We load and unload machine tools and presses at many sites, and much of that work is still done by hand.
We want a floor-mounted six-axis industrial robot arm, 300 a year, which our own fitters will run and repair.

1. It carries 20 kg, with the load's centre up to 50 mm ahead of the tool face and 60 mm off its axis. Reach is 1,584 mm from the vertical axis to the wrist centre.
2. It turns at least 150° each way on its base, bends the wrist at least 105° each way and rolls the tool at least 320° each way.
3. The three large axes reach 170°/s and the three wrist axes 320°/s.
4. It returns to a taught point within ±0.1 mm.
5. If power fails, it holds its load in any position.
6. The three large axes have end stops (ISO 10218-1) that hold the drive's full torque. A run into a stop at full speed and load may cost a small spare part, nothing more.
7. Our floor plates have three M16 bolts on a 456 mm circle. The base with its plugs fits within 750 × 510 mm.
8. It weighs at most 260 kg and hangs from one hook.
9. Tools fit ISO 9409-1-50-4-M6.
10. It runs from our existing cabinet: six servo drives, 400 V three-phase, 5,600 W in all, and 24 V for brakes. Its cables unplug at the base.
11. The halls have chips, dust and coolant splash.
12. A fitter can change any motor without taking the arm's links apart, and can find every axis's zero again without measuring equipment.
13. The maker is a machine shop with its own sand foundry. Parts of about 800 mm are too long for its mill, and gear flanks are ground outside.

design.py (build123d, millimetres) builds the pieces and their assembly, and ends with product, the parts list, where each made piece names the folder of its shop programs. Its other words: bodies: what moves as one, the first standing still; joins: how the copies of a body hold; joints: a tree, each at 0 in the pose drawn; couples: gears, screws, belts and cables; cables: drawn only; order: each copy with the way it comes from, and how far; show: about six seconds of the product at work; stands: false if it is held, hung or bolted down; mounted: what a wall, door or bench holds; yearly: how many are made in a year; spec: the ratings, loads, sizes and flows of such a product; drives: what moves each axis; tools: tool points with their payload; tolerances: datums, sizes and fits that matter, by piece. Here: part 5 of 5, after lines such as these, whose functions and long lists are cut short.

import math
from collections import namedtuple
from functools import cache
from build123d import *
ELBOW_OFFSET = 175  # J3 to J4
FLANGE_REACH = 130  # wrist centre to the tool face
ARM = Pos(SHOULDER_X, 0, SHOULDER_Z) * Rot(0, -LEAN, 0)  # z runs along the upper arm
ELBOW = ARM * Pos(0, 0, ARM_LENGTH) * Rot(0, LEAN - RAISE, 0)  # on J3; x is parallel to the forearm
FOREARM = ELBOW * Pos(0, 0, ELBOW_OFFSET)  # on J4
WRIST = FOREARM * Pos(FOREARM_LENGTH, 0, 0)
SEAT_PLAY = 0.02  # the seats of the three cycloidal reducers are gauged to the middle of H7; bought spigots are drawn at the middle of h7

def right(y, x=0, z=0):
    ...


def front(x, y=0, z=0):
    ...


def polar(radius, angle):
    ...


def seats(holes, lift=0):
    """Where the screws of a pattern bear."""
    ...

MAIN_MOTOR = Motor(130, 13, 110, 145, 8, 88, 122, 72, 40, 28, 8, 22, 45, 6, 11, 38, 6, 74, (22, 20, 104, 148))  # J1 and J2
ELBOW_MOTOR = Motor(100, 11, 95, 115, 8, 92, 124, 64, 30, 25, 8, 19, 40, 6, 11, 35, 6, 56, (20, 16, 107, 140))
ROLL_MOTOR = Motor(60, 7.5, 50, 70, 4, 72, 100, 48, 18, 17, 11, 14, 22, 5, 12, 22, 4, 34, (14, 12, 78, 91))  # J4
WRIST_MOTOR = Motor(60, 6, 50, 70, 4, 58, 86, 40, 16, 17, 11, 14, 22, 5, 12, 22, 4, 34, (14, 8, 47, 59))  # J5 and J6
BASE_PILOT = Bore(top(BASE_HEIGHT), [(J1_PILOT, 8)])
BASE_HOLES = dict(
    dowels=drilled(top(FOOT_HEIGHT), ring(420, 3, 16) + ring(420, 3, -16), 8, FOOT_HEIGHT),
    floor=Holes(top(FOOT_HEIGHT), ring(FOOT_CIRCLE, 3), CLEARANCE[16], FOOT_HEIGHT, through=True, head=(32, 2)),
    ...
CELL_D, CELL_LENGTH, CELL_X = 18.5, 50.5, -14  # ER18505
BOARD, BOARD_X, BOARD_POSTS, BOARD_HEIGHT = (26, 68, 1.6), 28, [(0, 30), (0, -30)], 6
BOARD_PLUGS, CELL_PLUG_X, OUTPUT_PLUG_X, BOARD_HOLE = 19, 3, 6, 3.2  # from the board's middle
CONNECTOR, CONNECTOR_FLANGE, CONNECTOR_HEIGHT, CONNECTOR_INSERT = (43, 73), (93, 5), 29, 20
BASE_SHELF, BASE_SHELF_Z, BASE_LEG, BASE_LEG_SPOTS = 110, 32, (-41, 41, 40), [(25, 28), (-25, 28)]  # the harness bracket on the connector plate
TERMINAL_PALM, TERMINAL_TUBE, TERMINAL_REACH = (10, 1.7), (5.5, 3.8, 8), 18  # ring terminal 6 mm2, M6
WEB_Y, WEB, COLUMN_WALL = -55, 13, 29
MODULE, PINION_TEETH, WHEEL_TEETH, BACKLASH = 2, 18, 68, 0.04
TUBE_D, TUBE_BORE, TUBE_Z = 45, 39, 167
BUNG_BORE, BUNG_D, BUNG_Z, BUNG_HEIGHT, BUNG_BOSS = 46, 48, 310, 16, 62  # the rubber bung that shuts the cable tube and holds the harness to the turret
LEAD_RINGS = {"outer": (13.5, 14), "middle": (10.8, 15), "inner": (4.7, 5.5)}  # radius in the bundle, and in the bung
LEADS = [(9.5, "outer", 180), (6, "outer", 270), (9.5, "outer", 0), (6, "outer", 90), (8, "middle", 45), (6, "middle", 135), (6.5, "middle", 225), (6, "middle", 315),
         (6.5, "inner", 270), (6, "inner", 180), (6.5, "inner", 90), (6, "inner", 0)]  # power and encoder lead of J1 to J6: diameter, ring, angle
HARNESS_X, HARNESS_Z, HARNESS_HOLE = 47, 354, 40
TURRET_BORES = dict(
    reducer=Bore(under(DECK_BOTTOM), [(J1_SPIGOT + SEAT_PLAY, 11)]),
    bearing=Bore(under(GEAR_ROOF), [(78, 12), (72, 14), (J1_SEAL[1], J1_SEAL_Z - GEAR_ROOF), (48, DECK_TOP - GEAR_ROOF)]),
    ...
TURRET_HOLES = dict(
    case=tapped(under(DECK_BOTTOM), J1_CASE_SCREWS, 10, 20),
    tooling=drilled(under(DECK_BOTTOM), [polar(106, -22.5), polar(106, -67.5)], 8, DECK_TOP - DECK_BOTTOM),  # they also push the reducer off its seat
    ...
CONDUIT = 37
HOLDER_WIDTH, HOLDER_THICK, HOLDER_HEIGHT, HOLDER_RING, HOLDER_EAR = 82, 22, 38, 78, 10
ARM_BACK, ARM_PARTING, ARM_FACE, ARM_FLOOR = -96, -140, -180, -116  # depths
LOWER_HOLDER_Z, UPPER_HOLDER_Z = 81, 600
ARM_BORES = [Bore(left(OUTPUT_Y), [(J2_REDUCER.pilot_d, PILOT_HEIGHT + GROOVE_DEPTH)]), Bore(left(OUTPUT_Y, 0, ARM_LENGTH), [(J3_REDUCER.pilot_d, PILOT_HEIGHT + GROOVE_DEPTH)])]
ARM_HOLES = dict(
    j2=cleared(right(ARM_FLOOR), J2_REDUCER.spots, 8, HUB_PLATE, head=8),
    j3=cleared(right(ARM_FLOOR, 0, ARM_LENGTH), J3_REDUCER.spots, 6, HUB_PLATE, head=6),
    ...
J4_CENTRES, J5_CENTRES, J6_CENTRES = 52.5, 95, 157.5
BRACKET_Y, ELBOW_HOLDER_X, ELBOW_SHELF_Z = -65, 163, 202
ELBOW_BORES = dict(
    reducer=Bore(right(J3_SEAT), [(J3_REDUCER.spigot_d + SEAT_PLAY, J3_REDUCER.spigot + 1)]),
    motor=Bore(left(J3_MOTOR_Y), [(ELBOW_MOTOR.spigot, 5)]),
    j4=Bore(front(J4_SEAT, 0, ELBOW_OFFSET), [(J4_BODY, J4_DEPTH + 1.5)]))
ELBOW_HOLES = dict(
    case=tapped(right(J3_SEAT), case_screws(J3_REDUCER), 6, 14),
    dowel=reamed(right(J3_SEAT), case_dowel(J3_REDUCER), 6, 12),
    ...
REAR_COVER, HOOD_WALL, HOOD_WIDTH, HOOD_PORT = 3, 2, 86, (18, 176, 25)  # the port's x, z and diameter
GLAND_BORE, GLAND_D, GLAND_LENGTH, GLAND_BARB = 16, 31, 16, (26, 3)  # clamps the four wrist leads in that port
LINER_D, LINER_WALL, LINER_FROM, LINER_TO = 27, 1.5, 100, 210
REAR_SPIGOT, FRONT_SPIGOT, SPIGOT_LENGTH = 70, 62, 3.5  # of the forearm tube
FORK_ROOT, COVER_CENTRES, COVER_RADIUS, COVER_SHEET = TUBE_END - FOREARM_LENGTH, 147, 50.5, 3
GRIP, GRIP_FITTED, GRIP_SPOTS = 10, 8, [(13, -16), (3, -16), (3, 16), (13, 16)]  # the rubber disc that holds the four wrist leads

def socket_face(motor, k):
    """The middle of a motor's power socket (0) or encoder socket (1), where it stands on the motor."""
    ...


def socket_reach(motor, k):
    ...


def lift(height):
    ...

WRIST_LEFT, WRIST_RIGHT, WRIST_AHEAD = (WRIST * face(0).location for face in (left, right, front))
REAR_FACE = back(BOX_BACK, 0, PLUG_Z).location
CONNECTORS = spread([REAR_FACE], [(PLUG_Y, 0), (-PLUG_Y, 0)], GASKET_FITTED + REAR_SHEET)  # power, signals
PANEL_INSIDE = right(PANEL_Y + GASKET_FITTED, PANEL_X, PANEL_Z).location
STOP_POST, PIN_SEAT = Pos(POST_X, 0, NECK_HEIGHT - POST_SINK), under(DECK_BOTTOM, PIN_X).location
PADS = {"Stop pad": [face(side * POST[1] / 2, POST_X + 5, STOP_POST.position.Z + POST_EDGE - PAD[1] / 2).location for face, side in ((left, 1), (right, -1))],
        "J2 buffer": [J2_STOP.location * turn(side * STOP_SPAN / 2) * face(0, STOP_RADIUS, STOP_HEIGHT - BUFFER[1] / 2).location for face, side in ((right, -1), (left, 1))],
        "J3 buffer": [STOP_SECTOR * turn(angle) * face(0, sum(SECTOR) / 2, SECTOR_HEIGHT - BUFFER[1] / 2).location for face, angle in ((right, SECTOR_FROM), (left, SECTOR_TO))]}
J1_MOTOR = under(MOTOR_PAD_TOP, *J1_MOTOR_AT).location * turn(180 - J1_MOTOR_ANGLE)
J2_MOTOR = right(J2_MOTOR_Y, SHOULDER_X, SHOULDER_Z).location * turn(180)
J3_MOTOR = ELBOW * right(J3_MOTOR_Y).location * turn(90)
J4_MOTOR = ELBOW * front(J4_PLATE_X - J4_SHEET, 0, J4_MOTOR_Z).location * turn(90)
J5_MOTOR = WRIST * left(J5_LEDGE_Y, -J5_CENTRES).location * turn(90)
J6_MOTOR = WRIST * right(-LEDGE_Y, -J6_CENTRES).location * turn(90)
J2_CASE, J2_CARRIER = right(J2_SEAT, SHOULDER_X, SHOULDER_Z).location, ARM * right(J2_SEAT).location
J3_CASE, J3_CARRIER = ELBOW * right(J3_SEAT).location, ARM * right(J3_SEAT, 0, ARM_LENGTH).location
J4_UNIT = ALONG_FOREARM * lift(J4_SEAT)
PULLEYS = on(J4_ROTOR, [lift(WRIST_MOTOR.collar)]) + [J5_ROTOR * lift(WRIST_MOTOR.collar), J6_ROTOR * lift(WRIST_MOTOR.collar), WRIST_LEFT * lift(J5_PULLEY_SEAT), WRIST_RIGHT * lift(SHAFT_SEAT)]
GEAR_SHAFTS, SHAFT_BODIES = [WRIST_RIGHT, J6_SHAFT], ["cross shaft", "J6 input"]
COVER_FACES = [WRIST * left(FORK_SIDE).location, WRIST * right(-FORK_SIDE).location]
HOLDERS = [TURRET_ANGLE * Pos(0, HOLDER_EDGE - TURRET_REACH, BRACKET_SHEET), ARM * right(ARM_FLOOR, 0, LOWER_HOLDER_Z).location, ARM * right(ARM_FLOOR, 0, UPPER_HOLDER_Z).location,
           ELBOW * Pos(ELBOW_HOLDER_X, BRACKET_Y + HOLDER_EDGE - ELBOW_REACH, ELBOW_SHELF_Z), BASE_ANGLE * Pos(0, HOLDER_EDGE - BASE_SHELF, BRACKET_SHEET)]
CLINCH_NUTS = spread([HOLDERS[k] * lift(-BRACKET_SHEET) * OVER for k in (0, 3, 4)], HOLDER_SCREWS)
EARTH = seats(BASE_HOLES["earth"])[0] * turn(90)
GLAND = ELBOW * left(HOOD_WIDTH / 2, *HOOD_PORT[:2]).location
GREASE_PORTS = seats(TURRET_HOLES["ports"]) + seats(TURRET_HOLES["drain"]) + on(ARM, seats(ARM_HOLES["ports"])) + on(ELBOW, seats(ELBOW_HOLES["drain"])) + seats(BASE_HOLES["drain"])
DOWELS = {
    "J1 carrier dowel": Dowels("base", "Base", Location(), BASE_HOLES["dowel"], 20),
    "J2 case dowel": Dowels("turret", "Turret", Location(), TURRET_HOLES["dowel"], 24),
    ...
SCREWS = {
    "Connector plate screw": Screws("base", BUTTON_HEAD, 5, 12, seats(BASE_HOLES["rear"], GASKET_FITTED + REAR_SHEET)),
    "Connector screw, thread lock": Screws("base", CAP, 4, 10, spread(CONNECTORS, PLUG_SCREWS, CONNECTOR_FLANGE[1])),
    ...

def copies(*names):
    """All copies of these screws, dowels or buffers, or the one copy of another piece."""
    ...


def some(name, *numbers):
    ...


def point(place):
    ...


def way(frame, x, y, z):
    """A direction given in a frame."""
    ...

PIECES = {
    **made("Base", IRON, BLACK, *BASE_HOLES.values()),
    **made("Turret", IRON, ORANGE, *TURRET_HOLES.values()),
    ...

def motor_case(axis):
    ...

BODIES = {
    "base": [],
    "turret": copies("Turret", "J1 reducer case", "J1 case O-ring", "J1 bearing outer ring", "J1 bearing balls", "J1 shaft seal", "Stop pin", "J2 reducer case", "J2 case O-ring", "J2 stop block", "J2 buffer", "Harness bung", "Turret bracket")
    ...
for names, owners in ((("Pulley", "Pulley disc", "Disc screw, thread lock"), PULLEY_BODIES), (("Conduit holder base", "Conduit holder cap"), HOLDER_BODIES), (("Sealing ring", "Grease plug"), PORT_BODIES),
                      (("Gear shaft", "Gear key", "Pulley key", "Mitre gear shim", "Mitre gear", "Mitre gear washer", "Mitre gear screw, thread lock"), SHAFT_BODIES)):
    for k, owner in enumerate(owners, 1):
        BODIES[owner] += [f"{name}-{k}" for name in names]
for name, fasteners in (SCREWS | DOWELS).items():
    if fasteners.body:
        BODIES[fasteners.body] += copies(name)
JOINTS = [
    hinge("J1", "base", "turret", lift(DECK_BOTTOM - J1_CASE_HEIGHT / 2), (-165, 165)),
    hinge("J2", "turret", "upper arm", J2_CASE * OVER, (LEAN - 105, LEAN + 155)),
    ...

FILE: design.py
COUPLES = [
    {"follows": "J1 input", "drive": "J1", "ratio": -32.54, "between": copies("J1 reducer input", "J1 reducer carrier"), "unit": True},
    {"follows": "J1 rotor", "drive": "J1 input", "ratio": -WHEEL_TEETH / PINION_TEETH, "between": copies("Pinion", "Centre gear")},
    {"follows": "J2 rotor", "drive": "J2", "ratio": 121, "between": copies("J2 reducer input gear", "J2 reducer carrier"), "unit": True},
    {"follows": "J3 rotor", "drive": "J3", "ratio": -105, "between": copies("J3 reducer input gear", "J3 reducer carrier"), "unit": True},
    {"follows": "J4 input", "drive": "J4", "ratio": -80, "between": copies("J4 reducer input", "J4 reducer output"), "unit": True},
    {"follows": "J4 rotor", "drive": "J4 input", "between": ["Pulley-1", "Hollow pulley-1"], "belt": "J4 belt-1"},
    {"follows": "J5 input", "drive": "J5", "ratio": -80, "between": copies("J5 reducer input", "J5 reducer output"), "unit": True},
    {"follows": "J5 rotor", "drive": "J5 input", "between": some("Pulley", 2, 4), "belt": "J5 belt-1"},
    {"follows": "J6 input", "drive": "J6", "ratio": -50, "between": copies("J6 reducer input", "J6 reducer output"), "unit": True},
    {"follows": "cross shaft", "drive": "J6 input", "ratio": -1, "between": some("Mitre gear", 1, 2)},
    {"follows": "J6 rotor", "drive": "cross shaft", "between": some("Pulley", 3, 5), "belt": "J6 belt-1"},  # the belt passes J5, so this rotor also turns by J5's angle
]
RATINGS = {"J1": (490, 1225, 190), "J2": (920, 2300, 205), "J3": (400, 1020, 210), "J4": (63, 137, 400), "J5": (44, 96, 360), "J6": (25, 56, 610)}  # rated and peak N m, degrees a second


# ---------------------------------------------------------------- harness where it runs inside
WORLD = Location()


def run(body, frame, *stations):
    """Stations of a cable's way in a frame: x, y, z and, where it is fixed, the heading."""
    return [(body, (frame * Pos(*s[:3])).position, Vector(way(frame, *s[3:])) if len(s) > 3 else None) for s in stations]


def laid(stations, offset=(0, 0)):
    """One cable of a bundle: it keeps its offset from the bundle's middle without twist."""
    through, across, before = [], Vector(0, 1, 0), None
    for k, (body, at, heading) in enumerate(stations):
        heading = (heading or (at - stations[k - 1][1]).normalized() + (stations[k + 1][1] - at).normalized()).normalized()
        if before is not None:
            across -= (before + heading) * (across.dot(heading) / (1 + before.dot(heading)))
        through.append([body, [round(v, 2) for v in at + across * offset[0] + heading.cross(across) * offset[1]], [round(v, 4) for v in heading]])
        before = heading
    return through


def laid_back(stations, offset):
    """The same for a bundle that has its offset at its last station."""
    through = laid([(body, at, -heading) for body, at, heading in stations[::-1]], (offset[0], -offset[1]))
    return [[body, at, [-v for v in heading]] for body, at, heading in through[::-1]]


CONDUIT_Y = ARM_FLOOR - HOLDER_HEIGHT
COIL_FROM, COIL_RADIUS, COIL_PITCH, COIL_QUARTERS, COIL_START = 236, 17.5, 66, 18, -105  # the slack of the wrist leads
IN_BELL = run("base", WORLD, (-117, 32, 46, 0.6, 1, -0.7), (-46, 70, 29, 1, -0.1, 0), (9, 10, 88, -0.3, -0.6, 1))  # a slack loop, which shares the twist of J1
THROUGH_J1 = (run("base", HOLDERS[4], (0, 12, HOLDER_HEIGHT, 0, -1, 0), (0, -12, HOLDER_HEIGHT, 0, -1, 0)) + IN_BELL + run("base", WORLD, (0, 0, 132, 0, 0, 1), (0, 0, TUBE_Z, 0, 0, 1))
              + run("turret", WORLD, (0, 0, BUNG_Z - 26, 0, 0, 1)))
IN_BUNG = run("turret", WORLD, (0, 0, BUNG_Z, 0, 0, 1), (0, 0, BUNG_Z + BUNG_HEIGHT, 0, 0, 1))
TO_WEB = run("turret", WORLD, (0, 0, 356, 0, 0, 1), (0, 0, 380, 0, 0, 1), (24, 29, 418, 0.64, 0.77, 0), (47, 56, 386, 0, -0.1, -1), (HARNESS_X, 20, HARNESS_Z, 0, -1, 0))
# The loops over J2 and J3 stand out to the side, 520 and 715 mm long, so that both stay slack over their axes' whole ranges
IN_CONDUIT = (run("turret", WORLD, (HARNESS_X, WEB_Y + WEB + 8, HARNESS_Z, 0, -1, 0)) + run("turret", HOLDERS[0], (0, -8, HOLDER_HEIGHT, 0, -1, 0))
              + run("turret", WORLD, (48, -129, 345), (61, -215, 311), (74, -259, 318), (90, -289, 344), (107, -300, 379), (121, -293, 415), (130, -271, 443))
              + run("upper arm", ARM, (-8, -174, 24), (0, CONDUIT_Y, LOWER_HOLDER_Z - 5, 0, 0, 1), (0, CONDUIT_Y + 4, 140, 0, 0, 1),
                    (0, CONDUIT_Y + 4, 520, 0, 0, 1), (0, CONDUIT_Y, UPPER_HOLDER_Z + 4, 0, 0, 1), (1, -195, 667))
              + run("elbow", ELBOW, (6, -331, 38), (34, -369, 45), (73, -388, 63), (115, -385, 87), (148, -358, 115), (168, -294, 152), (166, -222, 189), (164, -157, 224))
              + run("elbow", HOLDERS[3], (0, -8, HOLDER_HEIGHT, 0, 1, 0), (0, 12, HOLDER_HEIGHT, 0, 1, 0)))
OVER_BARREL = run("elbow", ELBOW, (ELBOW_HOLDER_X, 0, 258, 0, 1, 0), (140, 76, 250), (92, 100, 228, -1, 0, -0.5))
THROUGH_J4 = (run("elbow", ELBOW, (44, 94, 192)) + run("elbow", GLAND, (0, 0, GLAND_LENGTH, 0, 0, -1), (0, 0, -HOOD_WALL, 0, 0, -1))
              + run("elbow", ELBOW, (62, 0, ELBOW_OFFSET, 1, 0, 0), (LINER_FROM - 5, 0, ELBOW_OFFSET, 1, 0, 0)) + run("forearm", FOREARM, (LINER_TO - 10, 0, 0, 1, 0, 0)))
TO_ELBOW = TO_WEB + IN_CONDUIT + OVER_BARREL


def ends(body, place, motor, k, side):
    """The last stretch of a cable, which enters a motor's socket from the side."""
    mouth = place * socket_face(motor, k).location * Pos(side * motor.sockets[0] / 2, 0, socket_reach(motor, k) - motor.sockets[1] / 2)
    return run(body, mouth, (0, 0, 0, -side, 0, 0))


def coil(lead):
    """A wrist lead opens out into loose turns in the forearm tube, which take the twist of J4 mostly as bending."""
    _, name, angle = LEADS[lead]
    first, stations = LEAD_RINGS[name][0], []
    for k in range(COIL_QUARTERS):
        opening = (COIL_RADIUS - first) / 5
        radius, at = first + opening * min(k, 5), angle + COIL_START + 90 * k
        heading = Vector(polar(math.pi / 2 * radius, at + 90)) + polar(opening * (k < 5), at)
        stations.append((COIL_FROM + k * COIL_PITCH / 4, *polar(radius, at), COIL_PITCH / 4, heading.X, heading.Y))
    return run("forearm", FOREARM, *stations)


def to_wrist_motor(lead, place, side):
    """Through the coil and the cable grip, and over or under the J6 motor to a socket."""
    grip, socket_ = FORK_ROOT + SPIGOT_LENGTH, ends("forearm", place, WRIST_MOTOR, lead % 2, side)
    x, y, z = (WRIST.inverse() * Pos(socket_[0][1])).position
    passing = [(-J6_CENTRES - 7, y, z, 1, 0, 0)] * (x > -J6_CENTRES)
    return coil(lead) + run("forearm", WRIST, *[(at, *GRIP_SPOTS[lead - 8], 1, 0, 0) for at in (grip, grip + GRIP_FITTED)], *passing) + socket_


def cable(lead, trunk, tail):
    """From a pin of the base's power or signal connector, through J1 and the bung, and along the trunk to a socket."""
    (d, name, angle), (pin, plug) = LEADS[lead], divmod(lead, 2)
    bundled, apart = (polar(radius, angle) for radius in LEAD_RINGS[name])
    start = run("base", CONNECTORS[plug], (8 - 16 * (pin % 2), 20 * (pin // 2 - 1), -CONNECTOR_INSERT, 0, 0, -1))
    return {"d": d, "finish": "black rubber", "through": laid(start) + laid_back(THROUGH_J1, bundled) + laid(IN_BUNG, apart) + laid(trunk, bundled) + laid(tail)}


CABLES = [
    cable(0, [], run("turret", WORLD, (-28, -34, 407, 0, 0, 1)) + ends("turret", J1_MOTOR, MAIN_MOTOR, 0, 1)),
    cable(1, [], run("turret", WORLD, (8, -22, 400, -0.2, -0.3, 1), (-22, -32, 458, -0.3, 0, 1)) + ends("turret", J1_MOTOR, MAIN_MOTOR, 1, 1)),
    cable(2, [], run("turret", WORLD, (18, 60, 385, 0.4, 0.9, 0.5)) + ends("turret", J2_MOTOR, MAIN_MOTOR, 0, 1)),
    cable(3, [], run("turret", WORLD, (4, 50, 385, 0.4, 0.9, 0.6)) + ends("turret", J2_MOTOR, MAIN_MOTOR, 1, 1)),
    cable(4, TO_ELBOW, run("elbow", ELBOW, (62, 112, 130, 0, 0, -1)) + ends("elbow", J3_MOTOR, ELBOW_MOTOR, 0, -1)),
    cable(5, TO_ELBOW, run("elbow", ELBOW, (58, 135, 130, 0, 0.1, -1)) + ends("elbow", J3_MOTOR, ELBOW_MOTOR, 1, -1)),
    cable(6, TO_ELBOW, run("elbow", ELBOW, (36, 66, 250, -0.6, -0.8, 0.4)) + ends("elbow", J4_MOTOR, ROLL_MOTOR, 0, -1)),
    cable(7, TO_ELBOW, run("elbow", ELBOW, (20, 70, 248, -0.6, -0.8, 0.4)) + ends("elbow", J4_MOTOR, ROLL_MOTOR, 1, -1)),
    *[cable(lead, TO_ELBOW + THROUGH_J4, to_wrist_motor(lead, J5_MOTOR, 1)) for lead in (8, 9)],
    *[cable(lead, TO_ELBOW + THROUGH_J4, to_wrist_motor(lead, J6_MOTOR, 1)) for lead in (10, 11)],
    {"d": CONDUIT, "finish": "black plastic", "through": laid(IN_CONDUIT)},
    *[{"d": 2.5, "finish": "red plastic", "through": laid(run("base", PANEL_INSIDE, (CELL_X + CELL_LENGTH / 2, side * CELL_D / 2, 14, 1, 0, 0.6), (BOARD_X - 5, side * 14, 24, 1, side * 0.3, 0),
                                                            (BOARD_X + CELL_PLUG_X, side * BOARD_PLUGS, BOARD_HEIGHT + BOARD[2], 0, 0, -1)))} for side in (1, -1)],
    {"d": 2.5, "finish": "red plastic", "through": laid(run("base", PANEL_INSIDE, (BOARD_X + OUTPUT_PLUG_X, 0, BOARD_HEIGHT + BOARD[2], 0, 0, 1), (75, 0, 50, 0.6, 0, 0.8), (45, 10, 84, -1, 0, 0))
                                                         + run("base", CONNECTORS[1], (0, 10, -CONNECTOR_INSERT, 0, 0, 1)))},
    {"d": 4.5, "finish": "green plastic", "through": laid(run("base", CONNECTORS[0], (0, 28, -CONNECTOR_INSERT, 0, 0, -1)) + run("base", WORLD, (-190, -60, 112, 1, 0, 0), (-110, -40, 116, 1, 0, 0.3))
                                                          + run("base", EARTH, (TERMINAL_REACH, 0, TERMINAL_TUBE[0] / 2, -1, 0, 0)))},
]


# ---------------------------------------------------------------- order of assembly
def put(names, frame, side=1, travel=60):
    """Brings copies in along the z axis of a frame."""
    return {"put": names, "from": way(frame, 0, 0, side), "travel": travel}


def one(name, frame, side=1, travel=60):
    return put([name if name[0] == "@" or name[-1].isdigit() and "-" in name else f"{name}-1"], frame, side, travel)


def screw_in(*names):
    return [put(copies(name), SCREWS[name].seats[0], travel=SCREWS[name].length + 5) for name in names]


def screw_beside_tube(name):
    """Screws that come in from the side, between the forearm's two flanges."""
    def outward(seat):
        _, y, z = (FOREARM.inverse() * seat).position
        return way(FOREARM, 0, y, z)

    return [{"put": [copy], "path": [way(seat, 0, 0, SCREWS[name].length + 5), outward(seat)]} for copy, seat in zip(copies(name), SCREWS[name].seats)]


def group(name, first, *steps):
    return {"group": name, "steps": [{"put": first}, *steps]}


def whole_motor(axis):
    return motor_case(axis) + copies(f"{axis} motor rotor")


def slim(axis):
    return copies(f"{axis} bearing outer ring", f"{axis} bearing inner ring", f"{axis} bearing balls")


def fit_pulley(k):
    return one(f"Pulley-{k}", PULLEYS[k - 1], travel=20)


def fit_discs(*numbers):
    """They go on after the belt, which slides over the open pulleys."""
    return [one(f"{name}-{k}", PULLEYS[k - 1], travel=20) for k in numbers for name in ("Pulley disc", "Disc screw, thread lock")]


def fit_holder(k):
    return [one(f"Conduit holder {half}-{k}", HOLDERS[k - 1], travel=90) for half in ("base", "cap")]


def fit_plugs(*numbers):
    return [one(f"{name}-{k}", GREASE_PORTS[k - 1], travel=20) for k in numbers for name in ("Sealing ring", "Grease plug")]


def fit_pads(name):
    return [one(copy, place, travel=10) for copy, place in zip(copies(name), PADS[name])]


def press_in(*names):
    return [put(copies(name), DOWELS[name].frame * DOWELS[name].holes.face.location, travel=DOWELS[name].length) for name in names]


def belt_motor(axis, place, plate, pulley, *more):
    return group(f"{axis} motor", whole_motor(axis), one(plate, place, travel=30), *screw_in(f"{axis} motor screw"), fit_pulley(pulley), *more)


def gear_cartridge(k, housing):
    """A gear shaft in its two bearings, with its mitre gear."""
    place = GEAR_SHAFTS[k - 1]
    keys = place * front(0).location
    return group(housing.lower(), copies(housing),
                 put(some("Shaft bearing outer ring", 2 * k - 1) + some("Shaft bearing inner ring", 2 * k - 1), place, -1, 10),
                 put(some("Shaft bearing outer ring", 2 * k) + some("Shaft bearing inner ring", 2 * k), place, 1, 10),
                 one(f"Gear shaft-{k}", place, travel=45), one(f"Mitre gear shim-{k}", place, -1, 20), one(f"Gear key-{k}", keys, travel=5), one(f"Pulley key-{k}", keys, travel=8),
                 *[one(f"{name}-{k}", place, -1, 20) for name in ("Mitre gear", "Mitre gear washer", "Mitre gear screw, thread lock")])


def whole_connector(prefix):
    return copies(f"{prefix} housing", f"{prefix} hood", f"{prefix} gland") + some(f"{prefix} lever", 1, 2)


RIGHT_SIDE = right(0).location
ORDER = [
    {"put": ["Base-1"]},
    one("Earth terminal", EARTH, travel=20), *screw_in("Earth screw", "Blanking screw, thread lock"),
    one("Stop post", WORLD), *screw_in("Post screw"), *fit_pads("Stop pad"), *press_in("J1 carrier dowel"), one("Port O-ring-3", WORLD, travel=10), *fit_plugs(7),
    group("J1 reducer", copies("J1 reducer carrier", "J1 reducer case", "J1 reducer input"), one("Cable tube", WORLD, -1, 150), one("Centre gear", WORLD), *screw_in("Centre gear screw, thread lock"), one("J1 case O-ring", WORLD)),
    group("turret", ["Turret-1"], one("Stop pin", PIN_SEAT), *press_in("J2 case dowel"), one("J1 shaft seal", WORLD, -1, 80), put(slim("J1"), WORLD, -1, 70), one("@J1 reducer", WORLD, -1, 90), *screw_in("J1 case screw")),
    one("@turret", WORLD), *screw_in("J1 carrier screw"), one("Harness bung", WORLD, travel=40),
    group("J1 motor", whole_motor("J1"), one("Pinion", J1_MOTOR), *screw_in("Pinion screw, thread lock")),
    one("Main motor O-ring-1", WORLD), one("@J1 motor", WORLD, travel=110), *screw_in("J1 motor screw"),
    # The input gears of J2 and J3 go on their motors' shafts first, and come in with them; here they come with their reducers
    group("J2 reducer", copies("J2 reducer case", "J2 reducer carrier", "J2 reducer input gear"), one("J2 case O-ring", J2_CASE, -1, 45)),
    one("@J2 reducer", RIGHT_SIDE, travel=80), *screw_in("J2 case screw"),
    one("Main motor O-ring-2", RIGHT_SIDE, -1), put(whole_motor("J2"), RIGHT_SIDE, -1), *screw_in("J2 motor screw", "J2 input screw, thread lock"), *fit_plugs(1, 2, 3),
    one("J2 stop block", RIGHT_SIDE), *screw_in("J2 stop screw"), *fit_pads("J2 buffer"),
    group("turret bracket", ["Turret bracket-1"], put(some("Clinch nut", 1, 2), CLINCH_NUTS[0], travel=5), *fit_holder(1), *screw_in("Turret holder screw")),
    one("@turret bracket", RIGHT_SIDE), *screw_in("Turret bracket screw, thread lock"),
    group("upper arm", ["Upper arm-1"], *press_in("J2 output dowel", "J3 output dowel"), put(copies("J2 output O-ring", "J3 output O-ring") + some("Port O-ring", 1, 2), RIGHT_SIDE, -1, 10)),
    one("@upper arm", RIGHT_SIDE), *screw_in("J2 output screw"), put(some("Arm plate", 1, 2), RIGHT_SIDE), *screw_in("Arm plate screw"),

    group("J3 reducer", copies("J3 reducer case", "J3 reducer carrier", "J3 reducer input gear"), one("J3 case O-ring", J3_CASE, -1, 45)),
    group("J4 reducer", copies("J4 reducer housing", "J4 reducer output", "J4 reducer input"), one("Hollow pulley", J4_UNIT, -1), *screw_in("Hollow pulley screw, thread lock")),
    group("J4 hub", ["J4 hub-1"], *press_in("J4 output dowel"), one("Cable liner", J4_UNIT, -1, 30)),
    belt_motor("J4", J4_MOTOR, "J4 motor plate", 1, one("J4 belt", J4_MOTOR, travel=20), *fit_discs(1)),
    group("elbow bracket", ["Elbow bracket-1"], put(some("Clinch nut", 3, 4), CLINCH_NUTS[2], travel=5), *fit_holder(4), *screw_in("Elbow holder screw")),
    group("elbow cover", ["Elbow cover-1"], one("Cable gland", GLAND, travel=10)),
    group("elbow", ["Elbow housing-1"], *press_in("J3 case dowel", "J3 stop dowel"), one("@J3 reducer", RIGHT_SIDE, travel=70), *screw_in("J3 case screw"),
          one("J3 motor O-ring", RIGHT_SIDE, -1), put(whole_motor("J3"), RIGHT_SIDE, -1), *screw_in("J3 motor screw", "J3 input screw, thread lock"), *fit_plugs(6),
          one("J3 stop block", RIGHT_SIDE), *screw_in("J3 stop screw"), *fit_pads("J3 buffer"),
          one("@J4 reducer", J4_UNIT, travel=70), one("J4 bearing housing", J4_UNIT), *screw_in("J4 case screw"), put(slim("J4"), J4_UNIT), one("J4 shaft seal", J4_UNIT),
          one("@J4 hub", J4_UNIT, travel=190), *screw_in("J4 output screw", "Zero hole screw, thread lock"),
          one("@J4 motor", J4_UNIT, -1, 90), *screw_in("J4 plate screw, thread lock"), one("Elbow gasket", J4_UNIT, -1, 90),
          one("@elbow cover", J4_UNIT, -1, 90), *screw_in("Elbow cover screw"), one("@elbow bracket", RIGHT_SIDE), *screw_in("Elbow bracket screw, thread lock")),
    one("@elbow", RIGHT_SIDE, -1), *screw_in("J3 output screw"), *fit_plugs(4, 5), *fit_holder(2), *fit_holder(3), *screw_in("Arm holder screw"),
    group("forearm tube", ["Forearm tube-1"], *press_in("Forearm dowel")), one("@forearm tube", J4_UNIT), *screw_beside_tube("Forearm screw"),

    gear_cartridge(1, "Trunnion"), gear_cartridge(2, "Bearing sleeve"),
    belt_motor("J5", J5_MOTOR, "Wrist motor plate-1", 2), belt_motor("J6", J6_MOTOR, "Wrist motor plate-2", 3),
    group("tilt housing", ["Tilt housing-1"], *press_in("J5 output dowel"), *screw_in("Grease screw, thread lock")), group("tool flange", ["Tool flange-1"], *press_in("Tool flange dowel")),
    # The wrist motors' leads are plugged on before the motors go in, and come out with them.
    group("wrist", ["Wrist fork-1"], *press_in("Wrist root dowel"), one("@tilt housing", WRIST_AHEAD, travel=120),
          put(copies("J5 reducer housing", "J5 reducer output", "J5 reducer input"), WRIST_LEFT), *screw_in("J5 case screw"), one("Clamp ring", WRIST_RIGHT, travel=100), *screw_in("J5 output screw"),
          put(slim("J5"), WRIST_RIGHT), one("@trunnion", WRIST_RIGHT, travel=70), *screw_in("Trunnion screw"), one("@bearing sleeve", WRIST_AHEAD, travel=80), *screw_in("Sleeve screw"),
          put(copies("J6 reducer housing", "J6 reducer output", "J6 reducer input"), WRIST_AHEAD), *screw_in("J6 case screw"), one("@tool flange", WRIST_AHEAD), *screw_in("Tool flange screw"),
          {"put": ["@J6 motor"], "path": [way(WRIST, 40, 0, 0), way(WRIST, 0, -140, 0)]}, *screw_in("J6 plate screw, thread lock"), one("@J5 motor", WRIST_LEFT, travel=140), *screw_in("J5 plate screw, thread lock"),
          fit_pulley(4), fit_pulley(5), one("J5 belt", WRIST_LEFT, travel=20), one("J6 belt", WRIST_RIGHT, travel=20), *fit_discs(2, 3, 4, 5), one("Cable grip", WRIST_AHEAD, -1, 20)),
    one("@wrist", J4_UNIT), *screw_beside_tube("Wrist root screw"),
    *[one(name, place) for k, (place, cover) in enumerate(zip(COVER_FACES, ("Dished cover", "Wrist cover")), 1) for name in (f"Wrist gasket-{k}", cover)],
    *screw_in("Left cover screw, thread lock", "Right cover screw, thread lock"),

    group("base bracket", ["Base bracket-1"], put(some("Clinch nut", 5, 6), CLINCH_NUTS[4], travel=5)),
    group("connector plate", ["Connector plate-1"], put(whole_connector("Power connector"), REAR_FACE), put(whole_connector("Signal connector"), REAR_FACE), *screw_in("Connector screw, thread lock"),
          one("@base bracket", REAR_FACE, -1), *screw_in("Base bracket screw, thread lock"), *fit_holder(5), *screw_in("Base holder screw")),
    one("Connector gasket", REAR_FACE), one("@connector plate", REAR_FACE, travel=BASE_SHELF + 20), *screw_in("Connector plate screw"),
    group("battery strap", ["Battery strap-1"], one("Battery foam", PANEL_INSIDE, -1, 10)),
    group("battery panel", ["Battery panel-1"], put(some("Strap standoff", 1, 2) + some("Board standoff", 1, 2), PANEL_INSIDE, -1, 30), one("Backup cell-1", PANEL_INSIDE), one("Backup cell-2", PANEL_INSIDE),
          one("@battery strap", PANEL_INSIDE), *screw_in("Strap screw"), one("Battery board", PANEL_INSIDE), *screw_in("Board screw")),
    one("Panel gasket", PANEL_INSIDE, -1), one("@battery panel", PANEL_INSIDE, -1), *screw_in("Panel screw"),
    one("Bottom cover", WORLD, -1), *screw_in("Bottom screw"), put(some("Floor washer", 1, 2, 3), WORLD, travel=20), put(some("Floor bolt", 1, 2, 3), WORLD),
]


def on_wall(bore, step=0):
    """A point half way down one step of a bore."""
    (d, depth), mouth = bore.steps[step], bore.steps[step - 1][1] if step else 0
    return point(bore.face.location * Pos(d / 2, 0, -(mouth + depth) / 2))


def mid_h7(bore):
    return {"at": on_wall(bore), "size": [-SEAT_PLAY, SEAT_PLAY + 0.005], "ra": 1.6}


def placed(holes):
    return [{"at": point(seat), "d": holes.d, "size": "H7", "position": TRUE_POSITION} for seat in seats(holes, -holes.depth / 2)]


def seated(bore, *features):
    """The drawing of a casting that seats on a bore's face, A, and centres in the bore, B."""
    return {"datums": [point(bore.face.location * Pos(0, bore.steps[0][0] / 2 + 8)), on_wall(bore)], "features": list(features)}


TRUE_POSITION = 0.08  # of the dowel holes and the J2 seat; a diamond pin and its pilot take up 0.06 each way
TOLERANCES = {
    "Base": seated(BASE_PILOT, *placed(BASE_HOLES["dowel"])),
    "Turret": seated(TURRET_BORES["reducer"], mid_h7(TURRET_BORES["reducer"]), mid_h7(TURRET_BORES["j2_reducer"]) | {"position": TRUE_POSITION}, *placed(TURRET_HOLES["dowel"])),
    "Upper arm": seated(ARM_BORES[0], *placed(ARM_HOLES["j2_dowel"])),
    "Elbow housing": seated(ELBOW_BORES["reducer"], mid_h7(ELBOW_BORES["reducer"]), *placed(ELBOW_HOLES["dowel"])),
}

product = {
    "name": "Six-axis industrial robot arm",
    "yearly": 300,
    "pieces": PIECES,
    "bodies": BODIES,
    "joins": [
        ["Cable tube-1", "J1 reducer carrier-1", "press"],
        ["J1 shaft seal-1", "Turret-1", "press"],
        ["J4 shaft seal-1", "J4 bearing housing-1", "press"],
        ["Cable liner-1", "J4 hub-1", "glue"],
        ["Battery foam-1", "Battery strap-1", "glue"],
        ["Elbow gasket-1", "Elbow housing-1", "glue"],
        ["Stop pin-1", "Turret-1", "press"],
        ["Harness bung-1", "Turret-1", "press"],
        ["Cable gland-1", "Elbow cover-1", "snap"],
        *[[copy, f"{dowels.piece}-1", "press"] for name, dowels in DOWELS.items() for copy in copies(name)],
        *[[copy, block, "glue"] for name, block in zip(PADS, copies("Stop post", "J2 stop block", "J3 stop block")) for copy in copies(name)],
        *[[f"Clinch nut-{k + 1}", bracket, "press"] for k, bracket in enumerate(name for name in copies("Turret bracket", "Elbow bracket", "Base bracket") for _ in range(2))],
        *[[standoff, "Battery panel-1", "press"] for standoff in some("Strap standoff", 1, 2) + some("Board standoff", 1, 2)],
    ],
    "joints": JOINTS,
    "couples": COUPLES,
    "drives": [{"joint": axis, "by": copies(f"{axis} motor stator", f"{axis} motor rotor"), "rated": rated, "peak": peak, "speed": speed, "brake": True} | ({"with": "J5"} if axis == "J6" else {})
               for axis, (rated, peak, speed) in RATINGS.items()],
    "tools": [{"on": "Tool flange-1", "at": point(WRIST_AHEAD * lift(FLANGE_REACH)), "payload_kg": 20}],
    # Supply rails; the breaker, the fuses, the drives, the 24 V supply and the stop circuit are in the cabinet, whose stop button cuts the drives and lets the brakes close.
    #   400 V three-phase from the cabinet's six servo drives, by the power connector:
    #     J1 and J2 motors, 7 A, 21 A for under a second: cables 1 and 3, 4 x 1.5 mm2.  J3 motor, 3.6 A, 11 A peak: cable 5, 4 x 1 mm2.
    #     J4, J5 and J6 motors, 1.2 A, 3.6 A peak: cables 7, 9 and 11, 4 x 0.5 mm2.  The eighteen phases take the 16 A contacts, the brakes the 10 A ones.
    #   Earth: cable 17, 6 mm2, from the power connector's frame to the base. The fourth core of each motor's cable earths that motor, and through its bare seat the link that it is screwed to.
    #   24 V, 4 A from the cabinet's brake outputs, one an axis: a pair in each motor's cable; J1 and J2 0.9 A, J3 0.7 A, J4 to J6 0.3 A.
    #   5 V, 0.9 A from the drives' encoder inputs, by the signal connector: cables 2, 4, 6, 8, 10 and 12, each with pairs for supply, RS-485 data and backup.
    #   3.6 V, 0.3 mA from two backup cells (cables 14 and 15) through the battery board's diodes and cable 16 to the signal connector's backup pins.
    # Cable 13 is the corrugated conduit round cables 5 to 12. Holder 5 clamps the twelve cables in a rubber wrap; the wrap and the ties that lace the bundle aren't drawn
    # The twist of J1 lies in 0.5 m between holder 5 and the bung, that of J4 in 0.8 m between the gland and the cable grip, on leads that are rated 360 degrees a metre.
    # Cables 9 to 12 have in-line plugs under the elbow cover, so that the wrist comes off alone; each is drawn as one length
    "cables": CABLES,
    "order": ORDER,
    "show": [
        {"move": {"J1": -50, "J2": 62, "J3": 22, "J4": 0, "J5": 23, "J6": 0}, "seconds": 1.4},
        {"move": {"J2": 84, "J3": 20, "J5": 3}, "seconds": 0.6},
        {"move": {"J2": 48, "J3": 8, "J5": 51}, "seconds": 0.7},
        {"move": {"J1": 120, "J4": 90, "J5": 80, "J6": 180}, "seconds": 1.5},
        {"move": {"J2": 72, "J3": -6, "J4": 0, "J5": 41, "J6": 270}, "seconds": 0.9},
        {"move": {"J1": 0, "J2": 0, "J3": 0, "J5": 0, "J6": 0}, "seconds": 1.5},
    ],
    "tolerances": TOLERANCES,
    "stands": False,
    "mounted": ["Base-1", *some("Floor bolt", 1, 2, 3)],
    "spec": {"grams": 230000, "volts": 400, "watts": 5600},
}
